**Background**

Householders, smallholders and pest controllers want to take single rats alive from sheds, barns and kitchens, and release them elsewhere. They need a reusable live-catch trap: a baited cage that a rat walks into and that shuts behind it. It stands along a wall, on bare floors, in dust and damp but under cover.

**Goals**

- Hold one rat of up to 500 g. A 5 N outward push anywhere on either end must not open a gap that passes a 20 mm ball.
- Leave no opening in the shut trap that passes a 15 mm ball.
- Offer a clear entrance of at least 80 x 80 mm when set.
- Keep the bait at least 180 mm inside the entrance, so that the rat's body is in before the trap shuts.
- Trip at a tug of 0.5 N or less on the bait, yet stay set with 10 g of bait on a 30 degree slope.
- Shut within 0.2 s of tripping.
- Be set, and opened for release, with a hand force of 15 N or less and with the fingers clear of the entrance.

**Constraints**

- Volume: 50,000 a year.
- Size when shut: at most 320 x 140 x 140 mm over everything that sticks out.
- Mass: at most 650 g, empty.
- Moving parts must stay free in dust and damp.
- The maker produces wire goods and small pressings. It has no machine that takes ready-made mesh as stock, and its spring coiler forms only plain end loops.

---

**What the rat does to the trap**

A 500 g rat weighs 4.9 N, so I design for a 5 N shove at either end. The worst place on a door is the edge farthest from its hinge. The trap also has two opposing needs: a strong spring to keep the door shut, and a light trigger. Most of the layout comes from reconciling them.

**A cage light enough to carry**

The tunnel is 254 mm long, 98 mm wide and 104 mm high. In sheet steel of only 0.5 mm, its roof and walls would weigh 77,700 mm² x 0.5 mm x 7.85 g/cm³ = 305 g, and the trap about 780 g. As welded wire they weigh about 99 g, so wire wins.

The maker has no machine for ready-made mesh, so the shop makes its own: 21 bent hoops and 26 straight line wires, all of 1.1 mm S355 wire at 12.7 mm pitch. That leaves 11.6 mm openings. S355 stands here for drawn low-carbon wire C9D, which is stronger. The wires are resistance-welded at every crossing and zinc-plated afterwards. The process asks for even pitch, one bend radius and no crossing in a bend.

The floor is a planed pine board, 282 x 122 x 16 mm. A mesh floor welded on with the rest would be lighter, but the tools that close the hinges would then have to reach in through the ends.

**A door that fits under 140 mm**

A gate that drops in guides needs 80 mm of opening and 80 mm of lift, so its guides pass the height limit. A door that swings inward sweeps about 100 mm of tunnel, where the rat's back is. I hang the door from the front hoop and let it swing outward. The price is that a rat pushes it in its opening direction, and only the spring resists.

The door is a 0.8 mm galvanised DX51D stamping, 108 mm wide. Two tabs fold round the hoop as hinges. The same stamping closes the rear, where two bought hog rings tie its lower corners to the rear hoop. One progressive die thus makes 100,000 panels a year. It needs inside bend radii of one sheet thickness and reliefs beside the tabs.

**A spring that weakens where the latch must hold**

A torsion spring at the hinge pulls hardest with the door up, just where the trigger must be light. An extension spring under the roof can do the reverse, because its line of pull approaches the hinge as the door rises.

The spring is 0.9 mm wire, 7 mm outside, with 78 coils and a rate of 0.38 N/mm.

- **Shut:** it is stretched 27 mm and pulls 10.2 N. At 46 mm from the hinge that gives 470 N·mm, so a push at the lip, 101.2 mm down, starts the door at 4.6 N.
- **Set, at 82.5 degrees:** it is stretched 75 mm and pulls 28 N, but only 13.4 mm from the hinge. That leaves 380 N·mm.

A lug bent inward from the door keeps that 13.4 mm. Hooked at the door's face, the spring would pass over the hinge line before the door reaches its stop at 92.8 degrees, and the door could stay open.

The coils would foul the roof if they began at their anchor hoop. The coiler can't form a long shank, so a separate 1.6 mm wire link starts them farther forward. With the door set, they pass the next hoop with 0.4 mm to spare.

**Two levers between spring and bait**

A wire bail pivots in the door's ears. Swung up, its legs bear on the door's arched top edge, and it becomes a handle for raising the door. With the door up, its cross bar lies just above the roof, 98 mm from the hinge, and lifts with 380 / 98 = 3.9 N.

If the trigger held the bail directly, the tug would be about 1 N, twice the limit. So a holding loop, hinged on another hoop, lies over the bail. The bail lifts it 21.8 mm from its hinge and the trigger holds it at 127 mm: 3.88 x 21.8 / 127 = 0.67 N.

The trigger is a 1.2 mm galvanised blade hung on the fifth hoop from the rear. Its bait arm is 77 mm and its latch arm 14 mm. The underside of its beak droops by 37 degrees, so the load draws it on. At a friction of 0.3, the tug is 0.67 x tan(37° + 17°) x 14 / 77 = 0.17 N.

The bail is hard-drawn spring steel, 2.5 mm thick, because its legs are squeezed together to enter the ears. The loop is 2.2 mm S355 wire. Both come off a CNC wire former and are plated.

**Bought parts**

Fourteen galvanised staples, 5.7 x 15 mm, hold the tunnel down. Each straddles a hoop's foot with one leg tight in a crossing, so the tunnel can't creep. Their points stop 3 mm above the underside of the board. The two hog rings are of 1.5 mm wire.

**Order of assembly**

1. Weld and plate the tunnel.
2. From the open underside, pass the trigger up through the roof and close its tongue round its hoop.
3. Hook on the holding loop and pinch its eyes shut.
4. Hang both panels and fold their tabs.
5. Spring the bail into the door's ears.
6. Fit the link, then stretch the spring to the lug.
7. Stand the tunnel on the board and staple it, with the panels swung up.
8. Close the hog rings on the rear wall.

**Check against the brief**

- **Size:** met when folded, 284 x 122 x 138.5 mm within 320 x 140 x 140 mm; missed just after a catch, when the thrown-over loop stands about 185 mm high until a hand lays it back. The loop must be reshaped to come to rest under 140 mm, which is less than 19 mm above the roof's hoops, and tried with the bail. The door's arched edge stands about 15 mm above those hoops where the loop's legs would cross it, and straight legs lying on it would end near 149 mm; so the legs must be cranked, or the edge cut lower there. The rear panel's ears overhang the board by under 2 mm.
- **Mass:** met, 575 g of the 650 g allowed. The board is about half of it.
- **Push on the ends:** met by calculation. A 5 N push moves the door's lip about 5 mm; a 20 mm gap there needs 6.0 N. The rear wall is tied at both lower corners.
- **Openings:** met. The largest is the window beside the lug in each panel, which passes a 12.6 mm ball but not one of 15 mm.
- **Entrance:** met. The tunnel is 97 x 104 mm inside. The set spring crosses the mouth 88 mm above the board, and is 86 mm above it at the front edge; the door's lug, farther out, hangs about 84 mm up, where 80 mm is asked. With the roof one pitch lower, the spring would leave only 75 and 73 mm. The height goes by whole pitches, because no crossing may fall in a bend.
- **Bait depth:** met, about 200 mm for a minimum of 180 mm.
- **Tug:** to be tested. I expect about 0.2 N, and up to 0.4 N with rough surfaces.
- **Bait on a slope:** to be tested. Ten grams at 30 degrees gives 4 N·mm; the latch resists with 7 N·mm even without friction.
- **Closing time:** to be tested, estimated at 0.07 s.
- **Hand force:** met by calculation. The door's moment peaks near 785 N·mm, which is 8 N at the bail; the limit is 15 N. For latching and release the hand stays above the roof, once it has swung the bail up from the shut door's face.
- **Fingers clear of the entrance:** met for latching and release, missed for baiting. The bait point is about 200 mm inside and is reached through the mouth, while the other hand holds the door up. The rear wall must open for baiting, with a catch that fingers can undo in place of its hog rings, tried with a 5 N push.
- **Dust and damp:** to be tested. Pivots have 0.3 mm of play or more, and the steel is zinc-coated, except at the stampings' cut edges.
- **Volume:** not shown. A die, a wire former and a welder are the right kind of tools, but their cycle times for 50,000 traps a year, at 546 welds each, have to be worked out. Not costed.

**Weak spots**

- Nothing locks the door. A rat that pushes with more than about 7.8 N gets out. Whether the brief's 5 N covers a rat that braces itself is a question for the buyer, not yet answered; if it doesn't, the door needs a catch that drops in front of its lip.
- The trigger hangs on one mesh wire. With the trap set, a rearward push of about 5 N on the bait starts to bend that wire. This hoop must be of thicker wire, with the trigger's hole to suit.
- The spring's end loops are highly stressed when set, at an estimated 1,440 MPa. They need a life test.
- Raising the door brings the corners of its ears and lug locally to yield. Their roots must be widened or rounded until the stress there stays below it.
- The spring releases 0.5 x 0.38 x (75² - 27²) = 0.9 J, so fingers must stay out of a set trap. The lip's blow on a finger has to be measured, and the lip padded if it can injure.

The model that follows has none of the changes called for above. Its release waits for them, for the tests still open above, for the cycle times, for the buyer's answer and for the measurement of the lip's blow.

design.py (build123d, millimetres) builds the pieces and their assembly, and ends with product, the parts list, where each made piece names the folder of its shop programs. Its other words: bodies: what moves as one, the first standing still; joins: how the copies of a body hold; joints: a tree, each at 0 in the pose drawn; after: joints that move first; holds_by: the pair that keeps a setting, or hand, or load; flexible: thin and springy; stops: copies that meet at the end of a range; springs: their two ends; order: each copy with the way it comes from, and how far; show: about six seconds of the product at work; set: formed after fitting; slack: loose by nature, but captive; in_place: wound, tied or threaded where it sits; carries: the load of its use; yearly: how many are made in a year; spec: the ratings, loads, sizes and flows of such a product; turn: leaves its place by turning.

FILE: design.py
"""Live-catch rat trap: a welded mesh tunnel on a pine board, with a sprung door that a bait trigger lets fall."""
from math import degrees, pi, radians, tan

from build123d import *


WIRE_STEEL = "structural steel S355"

# Base
BASE_L, BASE_W, BASE_T = 282, 122, 16
BASE_BEHIND = 10  # from the rear hoop to the board's end

PITCH, MESH_R = 12.7, 4
MESH_D = 1.1
HOOPS, ROOF_WIRES, WALL_WIRES = 21, 8, 8
TUNNEL_L, TUNNEL_W = (HOOPS - 1) * PITCH, 98
ROOF_Z, FOOT_Z = 120.7, BASE_T + MESH_D / 2  # axes of a hoop's top run and of its feet; the set spring must clear an 80 mm entrance
STUB = 0.7  # wire beyond the axis of the last crossing: the ends are trimmed all but flush
SET_DOWN, FLASH_D = 0.5, 1.3  # each weld sinks the line wire onto the hoop and squeezes out a little flash
LAY = MESH_D - SET_DOWN
CORNER_PITCH = PITCH + (2 - pi / 2) * MESH_R  # one pitch, measured round a square corner
ROOF_YS = [(i - (ROOF_WIRES - 1) / 2) * PITCH for i in range(ROOF_WIRES)]
WALL_TOP = ROOF_Z - (CORNER_PITCH - (TUNNEL_W / 2 - ROOF_YS[-1]))
WALL_ZS = [WALL_TOP - i * PITCH for i in range(WALL_WIRES)]
FOOT_Y = TUNNEL_W / 2 + CORNER_PITCH - (WALL_ZS[-1] - FOOT_Z)
PLAY, SIDE_PLAY = 0.4, 0.8  # of what swings on a hoop
GUIDE_Y = ROOF_YS[-2] - FLASH_D / 2 - SIDE_PLAY  # curls and eyes run just inside this roof wire
TRIGGER_HOOP, SPRING_HOOP, LOOP_HOOP = 4, 8, 14

# Staples: type 90, narrow crown
STAPLE_T, STAPLE_W, STAPLE_CROWN, STAPLE_R = 1.05, 1.25, 5.7, 0.8
STAPLE_L = 15
STAPLE_SPAN = STAPLE_CROWN - STAPLE_T
STAPLED_HOOPS = 0, 3, 6, 10, 14, 17, 20
# Each straddles a hoop with one leg tight in the crossing, so that neither the door's slam nor the rat shifts the tunnel
STAPLE_Y, STAPLE_SHIFT = FOOT_Y - (FLASH_D + STAPLE_W) / 2, (STAPLE_SPAN - STAPLE_T - MESH_D) / 2
STAPLE_XS = [i * PITCH + (STAPLE_SHIFT if i < HOOPS / 2 else -STAPLE_SHIFT) for i in STAPLED_HOOPS]

# End panel, as door and as rear wall: origin on its hinge, +x outward
SHEET, BEND_R = 0.8, 0.8
BACK_X = 1.8  # the inner face swings clear of the roof wires' ends
FACE_X = BACK_X + SHEET
PANEL_W, PANEL_DROP = 108, 101.2
ARCH_SIDE, ARCH_TOP = 13, 17.5
NECK_Y, NECK_Z, SHOULDER_Y, SHOULDER_Z, CORNER_R = 39.5, -10.5, 49, -18, 1
EAR_L, EAR_LOW, EAR_TAPER, EAR_R, EAR_HOLE = 9, -2, 2.5, 3, 2.8
PIVOT_X, PIVOT_Z = FACE_X + 4, 7
WINDOW_W, WINDOW_H, WINDOW_Z = 12, 17.5, -45
NOSE_L, NOSE_H = 11.5, 9.5  # where the lug's tip is cut from
LUG_ROOT, LUG_TIP, LUG_R = 14, 5, 2  # the spring's lug is bent inward out of the window, and keeps the pull well off dead centre
LUG_X, HOOK_X, HOOK_HOLE = -13.8, -11, 2.5  # its tip and its hole
LUG_Y = WINDOW_W / 2 - BEND_R - SHEET / 2
LIP_L = 8
TAB_W = 6
TAB_RELIEF = SHEET  # round the tab, in the window that it is cut from
TAB_Y = GUIDE_Y - TAB_W / 2
CURL_R, CURL_ANGLE = (MESH_D + PLAY + SHEET) / 2, 270  # at mid-sheet
TAB_ROOT_R = BEND_R + SHEET / 2
TAB_ROOT_Z = CURL_R - TAB_ROOT_R
TAB_TAIL = radians(CURL_ANGLE - 90) * CURL_R  # what is folded round the hoop at assembly
LEAN = degrees((BACK_X - STUB) / (ROOF_Z - WALL_ZS[-1]))  # a shut panel bears on the foot of the tunnel

RING_D, RING_R, RING_STRAIGHT, RING_Z = 1.5, 1.9, 5.2, -95.7
RING_HOLE, RING_HOLE_Y = 3, 47.2  # empty in the door

# Door bail: origin on its pivots
BAIL_D, BAIL_R, BAIL_L, BAIL_END_Y = 2.5, 5, 92, 56
BAIL_Y = NECK_Y + BEND_R - BAIL_R
KINK_X, KINK_Z = 3, -19
BAIL_BAR_X = FACE_X + BAIL_D / 2 - PIVOT_X

# Trigger: origin on its pivot
BLADE_T, BLADE_R = 1.2, 0.6
BLADE_W, BLADE_L, BLADE_STRAIGHT, POINT_W = 10, 80, 12, 1.4
BARB_H, BARB_NECK, BARB_W = 8, 2, 3.6  # keeps the bait on
THROAT_X, BEAK_X, BROW_Z, HEAD_Z, NAPE_Z, NAPE_R = -1.5, 3, 13.5, 18, 15, 3
CATCH_Z, CATCH_RAKE, CATCH_R = 15.1, 37, 1.2  # the beak is hooked: the loop draws it fully on, and must be pushed down to slip it
PIVOT_HOLE = MESH_D + PLAY
SLIT_W, SLIT_L = 0.4, 9  # a tongue shuts the pivot from behind, where the rat's leverage doesn't bear
MOUTH_W, MOUTH_Z, MOUTH_ANGLE = 0.2, 0.4, 160

# Holding loop: origin on its hinge; at rest its bar lies in the trigger's throat
LOOP_D, LOOP_R, LOOP_RISE = 2.2, 3.5, 5.1
EYE_R, EYE_ANGLE, EYE_OPEN = 2.2, 170, 10  # an eye is formed whole, and stands so many degrees open until it is on its hoop
LOOP_Y, LOOP_L = GUIDE_Y - LOOP_D / 2, (LOOP_HOOP - TRIGGER_HOOP) * PITCH
LOOP_REST = degrees(((BLADE_W + LOOP_D) / 2 - LOOP_RISE) / LOOP_L)
EYE_ARCH_R = (LOOP_RISE + EYE_R) / 2

# Spring link: origin on its hoop. The coiler makes plain loops only, so the spring's long shank is a piece of its own;
LINK_D, LINK_R, LINK_L, LINK_TIP = 1.6, 1.8, 35, 3.2
LINK_BORE_R = LINK_R - LINK_D / 2
LINK_Y = ROOF_YS[-3] + 2  # the pull holds it against this wire's weld, where the hoop is strong

# Door spring: one loop in the link, the other in the door's lug
SPRING_D = 7
SPRING_WIRE, SPRING_COILS, SPRING_FREE = 0.9, 78, 86  # wire EN 10270-1 SM; the free coils stand just apart, so it has no initial tension
HOOK_R, HOOK_BORE_R = (SPRING_D - SPRING_WIRE) / 2, SPRING_D / 2 - SPRING_WIRE
HOOK_SEAT = SPRING_WIRE / 2 + PLAY  # from the middle of a loop's wire to the eye that it hangs in

# Places
LINES = ([Pos(0, y, ROOF_Z + LAY) for y in ROOF_YS]
         + [Pos(0, side * (TUNNEL_W / 2 + LAY), z) * Rot(-90 * side, 0, 0) for side in (-1, 1) for z in WALL_ZS]
         + [Pos(0, side * FOOT_Y, FOOT_Z + LAY) for side in (-1, 1)])
DOOR = Pos(TUNNEL_L, 0, ROOF_Z) * Rot(0, LEAN, 0)
REAR = Pos(0, 0, ROOF_Z) * Rot(0, 0, 180) * Rot(0, LEAN, 0)
RINGS = [REAR * Pos(FACE_X + RING_D / 2 - RING_R, side * (PANEL_W - RING_STRAIGHT) / 2, RING_Z) for side in (-1, 1)]
BAIL = DOOR * Pos(PIVOT_X, 0, PIVOT_Z)
LOOP = Pos(LOOP_HOOP * PITCH, 0, ROOF_Z) * Rot(0, LOOP_REST, 0)
TRIGGER = Pos(TRIGGER_HOOP * PITCH, 0, ROOF_Z)
ANCHOR, LUG_HOLE = Vector(SPRING_HOOP * PITCH, LINK_Y, ROOF_Z), (DOOR * Pos(HOOK_X, LUG_Y, WINDOW_Z)).position
PULL = (LUG_HOLE - ANCHOR).normalized()
ACROSS = Vector(0, 0, 1).cross(PULL).normalized()
LINK = Plane(ANCHOR, x_dir=PULL, z_dir=PULL.cross(ACROSS)).location
SPRING_FROM = ANCHOR + PULL * (LINK_L + LINK_BORE_R - HOOK_SEAT)
SPRING_TO = LUG_HOLE - PULL * (HOOK_HOLE / 2 - HOOK_SEAT)
SPRING_L = (SPRING_TO - SPRING_FROM).length
SPRING = Plane(SPRING_FROM, x_dir=ACROSS, z_dir=PULL).location


def wire(path, d):
    with BuildPart() as bent:
        with BuildSketch(Plane(path @ 0, z_dir=path % 0)):
            Circle(d / 2)
        sweep(path=path)
    return bent.part


def make_base():
    with BuildPart() as base:
        Box(BASE_L, BASE_W, BASE_T, align=(Align.MIN, Align.CENTER, Align.MIN))
    return base.part


def hoop_path():
    side = [(FOOT_Y + STUB, FOOT_Z), (TUNNEL_W / 2, FOOT_Z), (TUNNEL_W / 2, ROOF_Z)]
    with BuildLine(Plane.YZ) as path:
        FilletPolyline([(-y, z) for y, z in side] + side[::-1], radius=MESH_R)
    return path.wire()


def make_hoop():
    return wire(hoop_path(), MESH_D)


def line_wire_path():
    with BuildLine() as path:
        Line((-STUB, 0), (TUNNEL_L + STUB, 0))
    return path.wire()


def make_line_wire():
    with BuildPart() as line:
        add(wire(line_wire_path(), MESH_D))
        with Locations([(i * PITCH, 0) for i in range(HOOPS)]):  # the flash and the seat of each weld
            Cylinder(FLASH_D / 2, FLASH_D, rotation=(0, 90, 0))
            with Locations((0, 0, -LAY)):
                Cylinder(MESH_D / 2, 2 * FLASH_D, rotation=(90, 0, 0), mode=Mode.SUBTRACT)
    return line.part


def make_staple():
    half, crown, tip = STAPLE_SPAN / 2, STAPLE_T / 2, STAPLE_T - STAPLE_L
    with BuildPart() as staple:
        with BuildLine(Plane.XZ):
            FilletPolyline((-half, tip), (-half, crown), (half, crown), (half, tip), radius=STAPLE_R)
        with BuildSketch(Plane.XY.offset(tip)):
            with Locations((-half, 0)):
                Rectangle(STAPLE_T, STAPLE_W)
        sweep()
    return staple.part


def make_hog_ring():
    with BuildSketch() as oval:
        SlotCenterToCenter(RING_STRAIGHT, 2 * RING_R, rotation=90)
    return wire(oval.wire(), RING_D)


def tab_path(shut=True):
    """A hinge tab turns inward and folds once round the hoop. Until it is shut, its end hangs straight."""
    with BuildLine(Plane.XZ) as path:
        JernArc((BACK_X + SHEET / 2, TAB_ROOT_Z), (0, 1), TAB_ROOT_R, 90)
        Line((BACK_X - BEND_R, CURL_R), (0, CURL_R))
        JernArc((0, CURL_R), (-1, 0), CURL_R, CURL_ANGLE if shut else 90)
        if not shut:
            PolarLine((-CURL_R, 0), TAB_TAIL, -90)
    return path.wire()


def make_end_panel(shut=True):
    lip_root, bend_x, ear_tip = -PANEL_DROP + SHEET + BEND_R, FACE_X + BEND_R, FACE_X + EAR_L
    side = [(NECK_Y, ARCH_SIDE), (NECK_Y, NECK_Z), (SHOULDER_Y, NECK_Z), (PANEL_W / 2, SHOULDER_Z), (PANEL_W / 2, lip_root)]
    lug_root, tab = BACK_X - BEND_R, tab_path(shut)
    with BuildPart() as panel:
        with BuildSketch(Plane.YZ.offset(BACK_X)) as face:
            with BuildLine():
                Polyline(side + [(-y, z) for y, z in side[::-1]])
                ThreePointArc((-NECK_Y, ARCH_SIDE), (0, ARCH_TOP), (NECK_Y, ARCH_SIDE))
            make_face()
            fillet(face.vertices().filter_by_position(Axis.Y, SHOULDER_Z, NECK_Z), CORNER_R)
            with Locations((0, WINDOW_Z)):
                RectangleRounded(WINDOW_W, WINDOW_H, CORNER_R, mode=Mode.SUBTRACT)
                RectangleRounded(NOSE_L, NOSE_H, LUG_R, align=(Align.MAX, Align.CENTER), mode=Mode.SUBTRACT)
            with Locations((-RING_HOLE_Y, RING_Z), (RING_HOLE_Y, RING_Z)):
                Circle(RING_HOLE / 2, mode=Mode.SUBTRACT)
            with Locations((-TAB_Y, TAB_ROOT_Z), (TAB_Y, TAB_ROOT_Z)):
                Rectangle(TAB_W + 2 * TAB_RELIEF, tab.length + TAB_RELIEF, align=(Align.CENTER, Align.MIN), mode=Mode.SUBTRACT)
        extrude(amount=SHEET)

        with BuildSketch(Plane.XY.offset(lip_root)):  # lip
            with Locations((BACK_X, 0)):
                Rectangle(SHEET, PANEL_W, align=(Align.MIN, Align.CENTER))
        revolve(axis=Axis((bend_x, 0, lip_root), (0, -1, 0)), revolution_arc=90)
        with BuildSketch(Plane.XY.offset(-PANEL_DROP)) as lip:
            with Locations((bend_x, 0)):
                Rectangle(LIP_L - BEND_R, PANEL_W, align=(Align.MIN, Align.CENTER))
            fillet(lip.vertices().group_by(Axis.X)[-1], CORNER_R)
        extrude(amount=SHEET)

        with BuildSketch(Plane.XZ.offset(-WINDOW_W / 2)):  # lug
            with Locations((BACK_X, WINDOW_Z)):
                Rectangle(SHEET, LUG_ROOT, align=(Align.MIN, Align.CENTER))
        revolve(axis=Axis((lug_root, WINDOW_W / 2, 0), (0, 0, -1)), revolution_arc=90)
        with BuildSketch(Plane.XZ.offset(-LUG_Y)) as lug:
            with Locations((0, WINDOW_Z)):
                Polygon((lug_root, LUG_ROOT / 2), (LUG_X, LUG_TIP / 2), (LUG_X, -LUG_TIP / 2), (lug_root, -LUG_ROOT / 2), align=None)
            fillet(lug.vertices().group_by(Axis.X)[0], LUG_R)
            with Locations((HOOK_X, WINDOW_Z)):
                Circle(HOOK_HOLE / 2, mode=Mode.SUBTRACT)
        extrude(amount=SHEET / 2, both=True)

        with BuildPart() as ear_and_tab:
            with BuildSketch(Plane.XZ.offset(NECK_Y)):
                with Locations((BACK_X, EAR_LOW)):
                    Rectangle(SHEET, ARCH_SIDE - EAR_LOW, align=Align.MIN)
            revolve(axis=Axis((bend_x, -NECK_Y, 0), (0, 0, 1)), revolution_arc=90)
            with BuildSketch(Plane.XZ.offset(NECK_Y + BEND_R)) as ear:
                Polygon((bend_x, EAR_LOW), (ear_tip, EAR_LOW + EAR_TAPER), (ear_tip, ARCH_SIDE - EAR_TAPER), (bend_x, ARCH_SIDE), align=None)
                fillet(ear.vertices().group_by(Axis.X)[-1], EAR_R)
                with Locations((PIVOT_X, PIVOT_Z)):
                    Circle(EAR_HOLE / 2, mode=Mode.SUBTRACT)
            extrude(amount=SHEET)
            with BuildSketch(Plane.XY.offset(TAB_ROOT_Z)):
                with Locations((BACK_X + SHEET / 2, -TAB_Y)):
                    Rectangle(SHEET, TAB_W)
            sweep(path=Pos(0, -TAB_Y, 0) * tab)
        mirror(ear_and_tab.part, Plane.XZ)
    return panel.part


def bail_path():
    side = [(0, BAIL_END_Y, 0), (0, BAIL_Y, 0), (KINK_X, BAIL_Y, KINK_Z), (BAIL_BAR_X, BAIL_Y, -BAIL_L)]
    with BuildLine() as path:
        FilletPolyline([(x, -y, z) for x, y, z in side] + side[::-1], radius=BAIL_R)
    return path.wire()


def make_bail():
    return wire(bail_path(), BAIL_D)


def loop_path(shut=True):
    """A long U with an eye on each leg."""
    arch = 180 if shut else 180 - EYE_OPEN
    with BuildLine(Plane.XZ.offset(LOOP_Y)) as eye:
        bow = JernArc((0, LOOP_RISE), (1, 0), EYE_ARCH_R * 180 / arch, -arch)
        JernArc(bow @ 1, bow % 1, EYE_R, -EYE_ANGLE)
    side = [(0, LOOP_Y, LOOP_RISE), (-LOOP_L, LOOP_Y, LOOP_RISE)]
    with BuildLine() as path:
        FilletPolyline([(x, -y, z) for x, y, z in side] + side[::-1], radius=LOOP_R)
        add(eye.line)
        mirror(eye.line, Plane.XZ)
    return path.wire()


def make_holding_loop(shut=True):
    return wire(loop_path(shut), LOOP_D)


def trigger_outline():
    half, seat, barb_z = BLADE_W / 2, PIVOT_HOLE / 2, BARB_H - BLADE_L
    beak_z = CATCH_Z - (BEAK_X - THROAT_X) * tan(radians(CATCH_RAKE))
    point = [(half - BARB_NECK, barb_z), (half - BARB_W, barb_z), (half - POINT_W, -BLADE_L), (half, -BLADE_L)]
    head = [(BEAK_X, beak_z), (BEAK_X, BROW_Z), (THROAT_X, HEAD_Z)]
    throat, catch, nape = (THROAT_X, half), (THROAT_X, CATCH_Z), (-half, NAPE_Z)
    with BuildSketch() as blade:
        Polygon((-half, -BLADE_STRAIGHT), *point, (half, 0), (THROAT_X, 0), catch, *head, nape, align=None)
        Circle(half)
        for corners, radius in (point + head + [throat], BLADE_R), ([catch], CATCH_R), ([nape], NAPE_R):
            fillet([blade.vertices().sort_by_distance(corner)[0] for corner in corners], radius)
        Circle(seat, mode=Mode.SUBTRACT)
        Polygon((-seat, 0), (-seat - BLADE_T, -SLIT_L), (-seat, -SLIT_L), (SLIT_W - seat, 0), align=None, mode=Mode.SUBTRACT)
        with Locations((-seat - BLADE_T / 2, -SLIT_L)):
            Circle(BLADE_T / 2, mode=Mode.SUBTRACT)
        with Locations((0, MOUTH_Z)):
            Rectangle(BLADE_W, MOUTH_W, rotation=MOUTH_ANGLE, align=(Align.MIN, Align.CENTER), mode=Mode.SUBTRACT)
    return blade.sketch


def make_trigger():
    with BuildPart() as trigger:
        with BuildSketch(Plane.XZ):
            add(trigger_outline())
        extrude(amount=BLADE_T / 2, both=True)
    return trigger.part


def link_path():
    """A straight shank with a hook turned up at each end."""
    rear = LINK_BORE_R - MESH_D / 2
    with BuildLine(Plane.XZ) as path:
        Line((rear + LINK_TIP, LINK_R), (rear, LINK_R))
        JernArc((rear, LINK_R), (-1, 0), LINK_R, 180)
        Line((rear, -LINK_R), (LINK_L, -LINK_R))
        JernArc((LINK_L, -LINK_R), (1, 0), LINK_R, 180)
        Line((LINK_L, LINK_R), (LINK_L - LINK_TIP, LINK_R))
    return path.wire()


def make_spring_link():
    return wire(link_path(), LINK_D)


def make_door_spring():
    """The room that the spring takes as fitted: a tube for the coils and a loop for each hook."""
    with BuildPart() as spring:
        with BuildSketch(Plane.XZ):
            with Locations((0, SPRING_L / 2)):
                SlotOverall(SPRING_L, 2 * HOOK_R, rotation=90)
                SlotOverall(SPRING_L - SPRING_WIRE, 2 * HOOK_BORE_R, rotation=90, mode=Mode.SUBTRACT)
        extrude(amount=SPRING_WIRE / 2, both=True)
        with BuildSketch(Plane.XY.offset(SPRING_L / 2)):
            Circle(SPRING_D / 2)
            Circle(HOOK_BORE_R, mode=Mode.SUBTRACT)
        extrude(amount=SPRING_L / 2 - 2 * HOOK_R + SPRING_WIRE / 2, both=True)
    return spring.part


if __name__ == "__main__":
    hoop, line_wire, staple, panel, ring = make_hoop(), make_line_wire(), make_staple(), make_end_panel(), make_hog_ring()
    assembly = Compound(children=[
        Pos(-BASE_BEHIND, 0, 0) * make_base(),  # Base-1
        *[Pos(i * PITCH, 0, 0) * hoop for i in range(HOOPS)],  # Hoop
        *[place * line_wire for place in LINES],  # Line wire
        *[Pos(x, side * STAPLE_Y, BASE_T + MESH_D) * staple for side in (-1, 1) for x in STAPLE_XS],  # Staple
        DOOR * panel,  # End panel-1
        REAR * panel,  # End panel-2
        *[place * ring for place in RINGS],  # Hog ring
        BAIL * make_bail(),  # Bail-1
        LOOP * make_holding_loop(),  # Holding loop-1
        TRIGGER * make_trigger(),  # Trigger-1
        LINK * make_spring_link(),  # Spring link-1
        SPRING * make_door_spring(),  # Door spring-1
    ])

HOOP_COPIES = [f"Hoop-{i + 1}" for i in range(HOOPS)]
LINE_COPIES = [f"Line wire-{i + 1}" for i in range(len(LINES))]
STAPLE_COPIES = [f"Staple-{i + 1}" for i in range(2 * len(STAPLED_HOOPS))]
RING_COPIES = [f"Hog ring-{i + 1}" for i in range(len(RINGS))]
DOOR_SET, DOOR_OPEN = 82.5, 92.8  # latched; arch on the roof
BAIL_UP = 192  # the legs bear on the arch, and the bail is the door's lever
LOOP_SET, LOOP_OVER = 3, 147.4  # over the bail and under the beak; flipped forward
TRIGGER_SET, TRIGGER_FREE, TRIGGER_END = -4.2, 22, 64.1  # drawn fully onto the loop; beak clear of the loop; against the next hoop
LOOP_SLIP, DOOR_SLIP, TRIGGER_SLIP = 2.3, 82.7, 4  # pushed down by the beak's tip
LINK_SET, LINK_OPEN = 12.8, 15  # in line with the spring

product = {
    "name": "Live-catch rat trap",
    "yearly": 50000,
    "pieces": {
        "Base": {"folder": "base", "material": "pine", "finish": "pine"},
        "Hoop": {"folder": "hoop", "material": WIRE_STEEL, "finish": "zinc steel"},
        "Line wire": {"folder": "line_wire", "material": WIRE_STEEL, "finish": "zinc steel", "set": True},
        "End panel": {"folder": "end_panel", "material": "galvanised steel DX51D", "finish": "zinc steel", "set": True},
        "Bail": {"folder": "bail", "material": "spring steel", "finish": "zinc steel", "flexible": True},  # sprung into the ears
        "Holding loop": {"folder": "holding_loop", "material": WIRE_STEEL, "finish": "zinc steel", "set": True},
        "Trigger": {"folder": "trigger", "material": "galvanised steel DX51D", "finish": "zinc steel", "set": True},
        "Spring link": {"folder": "spring_link", "material": WIRE_STEEL, "finish": "zinc steel"},
        "Door spring": {"folder": "door_spring", "material": "spring steel", "finish": "zinc steel"},
        "Staple": {"bought": "narrow-crown staple type 90, 5.7 x 15, galvanised", "material": "steel", "finish": "zinc steel"},
        "Hog ring": {"bought": "hog ring, galvanised wire 1.5", "material": "steel", "finish": "zinc steel"},
    },
    "bodies": {"cage": ["Base-1"], "door": ["End panel-1"], "bail": ["Bail-1"], "loop": ["Holding loop-1"], "trigger": ["Trigger-1"],
               "link": ["Spring link-1"]},
    "joins": [[hoop, line, "weld"] for hoop in HOOP_COPIES for line in LINE_COPIES]  # a resistance weld at every crossing
    + [[ring, held, "linked"] for ring in RING_COPIES for held in ("End panel-2", HOOP_COPIES[0])],

    "joints": [
        # all of this range with the bail hanging; with the bail up, the bail meets the roof just past DOOR_SET
        {"name": "door", "type": "hinge", "on": "cage", "moves": "door", "at": DOOR.position, "axis": [0, -1, 0], "range": [0, DOOR_OPEN]},
        {"name": "bail", "type": "hinge", "on": "door", "moves": "bail", "at": BAIL.position, "axis": [0, -1, 0], "range": [0, BAIL_UP],
         "holds_by": "hand"},  # when set, the loop holds it down; when free, it hangs 2 degrees off the door
        {"name": "trigger", "type": "hinge", "on": "cage", "moves": "trigger", "at": TRIGGER.position, "axis": [0, -1, 0],
         "range": [TRIGGER_SET, TRIGGER_END], "slack": True},  # hangs loose on its hoop; its weight tips the beak over the loop
        # swings loose in its eyes; when set, the beak holds it, and it holds the bail and so the door
        {"name": "loop", "type": "hinge", "on": "cage", "moves": "loop", "at": LOOP.position, "axis": [0, 1, 0],
         "range": [0, LOOP_OVER], "after": {"trigger": TRIGGER_FREE}, "holds_by": "hand", "slack": True},
        # swings loose on its hoop, and the spring keeps it in line
        {"name": "link", "type": "hinge", "on": "cage", "moves": "link", "at": ANCHOR, "axis": [0, -1, 0], "range": [0, LINK_OPEN], "slack": True},
    ],
    "stops": [
        {"joint": "door", "at": 0, "between": ["End panel-1", LINE_COPIES[ROOF_WIRES + WALL_WIRES - 1]]},
        {"joint": "door", "at": DOOR_OPEN, "between": ["End panel-1", LINE_COPIES[ROOF_WIRES // 2]]},
        {"joint": "bail", "at": 0, "between": ["Bail-1", "End panel-1"]},
        {"joint": "bail", "at": BAIL_UP, "between": ["Bail-1", "End panel-1"]},
        {"joint": "trigger", "at": TRIGGER_SET, "between": ["Trigger-1", "Holding loop-1"]},
        {"joint": "trigger", "at": TRIGGER_END, "between": ["Trigger-1", HOOP_COPIES[TRIGGER_HOOP + 1]]},
        {"joint": "loop", "at": 0, "between": ["Holding loop-1", "Trigger-1"]},
        {"joint": "loop", "at": LOOP_OVER, "between": ["Holding loop-1", HOOP_COPIES[LOOP_HOOP + 1]]},
    ],
    # 10 N shut, 28 N set. A push at the door's lip starts it at 4.6 N, and needs 6.3 N for a gap of 25 mm and 7.8 N at most.
    # When set, the beak carries 0.7 N, and a tug of 0.2 N at the bait slips it
    "springs": [{"copy": "Door spring-1", "from": ["link", SPRING_FROM], "to": ["door", SPRING_TO]}],
    # one rat: its weight on the floor, and as much again as a shove at either end
    "carries": [{"on": ["Base-1"], "newtons": 5}, {"on": ["End panel-1"], "newtons": 5, "way": [1, 0, 0]},
                {"on": ["End panel-2"], "newtons": 5, "way": [-1, 0, 0]}],
    "spec": {"size": [284, BASE_W, 138.5], "grams": 575},
    "order": [
        {"group": "tunnel", "steps": [
            {"put": HOOP_COPIES},
            {"put": LINE_COPIES[:ROOF_WIRES] + LINE_COPIES[-2:], "from": [0, 0, 1], "travel": 115},
            {"put": LINE_COPIES[ROOF_WIRES:ROOF_WIRES + WALL_WIRES], "from": [0, -1, 0], "travel": 20},
            {"put": LINE_COPIES[ROOF_WIRES + WALL_WIRES:-2], "from": [0, 1, 0], "travel": 20},
            # tongue, eyes and tabs are shut while the tunnel is still open below, with a jaw on each side
            {"put": ["Trigger-1"], "path": [[0.7, 0, 0], [5.3, 0, -1.9], [0, 0, -135]]},  # up through the roof, then its open mouth over the hoop
            {"put": ["Holding loop-1"], "turn": {"at": LOOP.position, "axis": [0, 1, 0], "angle": 1.6},
             "path": [[-0.6, 0, 0], [0, 0, -3.35], [5, 0, 0], [0, 0, 25]]},  # its open eyes through the roof, then round the hoop
            {"put": ["End panel-2"], "path": [[0, 0, 6], [-20, 0, 0]]},  # the open tabs over the hoop, then down
            {"put": ["End panel-1"], "path": [[0, 0, 6], [20, 0, 0]]},
            {"put": ["Bail-1"], "from": [1, 0, 0], "travel": 20},  # its legs are squeezed together and spring out into the ears
            {"put": ["Spring link-1"], "path": [PULL * -5, [0, 0, -125]]},
            {"put": ["Door spring-1"], "from": [0, 0, -1], "travel": 115},  # stretched to hook it
        ]},
        {"put": ["Base-1"]},
        {"put": ["@tunnel"], "from": [0, 0, 1], "travel": 20},
        {"put": STAPLE_COPIES, "from": [0, 0, 1], "travel": 125},  # both panels can still be swung up, out of the stapler's way
        {"put": RING_COPIES, "in_place": "opened"},
    ],
    "show": [
        # setting
        {"move": {"trigger": TRIGGER_FREE}, "seconds": 0.2},
        {"move": {"loop": LOOP_OVER}, "seconds": 0.6},
        {"move": {"bail": BAIL_UP}, "seconds": 0.7},
        {"move": {"door": DOOR_SLIP, "link": LINK_SET}, "seconds": 0.9},
        {"move": {"loop": LOOP_SLIP}, "seconds": 0.7},
        {"move": {"trigger": TRIGGER_SET}, "seconds": 0.3},
        {"move": {"door": DOOR_SET, "loop": LOOP_SET}, "seconds": 0.8},
        # the rat tugs the bait, the bail throws the loop over, and the door shuts
        {"move": {"trigger": TRIGGER_SLIP, "loop": LOOP_SLIP, "door": DOOR_SLIP}, "seconds": 0.2, "steady": True},
        {"move": {"trigger": TRIGGER_FREE}, "seconds": 0.2, "steady": True},
        {"move": {"door": 73, "link": 10.7, "loop": 50}, "seconds": 0.1, "steady": True},
        {"move": {"door": 50, "link": 6, "loop": 90}, "seconds": 0.1, "steady": True},
        {"move": {"door": 0, "link": 0, "loop": LOOP_OVER}, "seconds": 0.1, "steady": True},
        {"move": {"bail": 0}, "seconds": 0.5},
        # a hand lays the loop back in the trigger's throat
        {"move": {"loop": 0}, "seconds": 0.6},
        {"move": {"trigger": 0}, "seconds": 0.2},
    ],
}
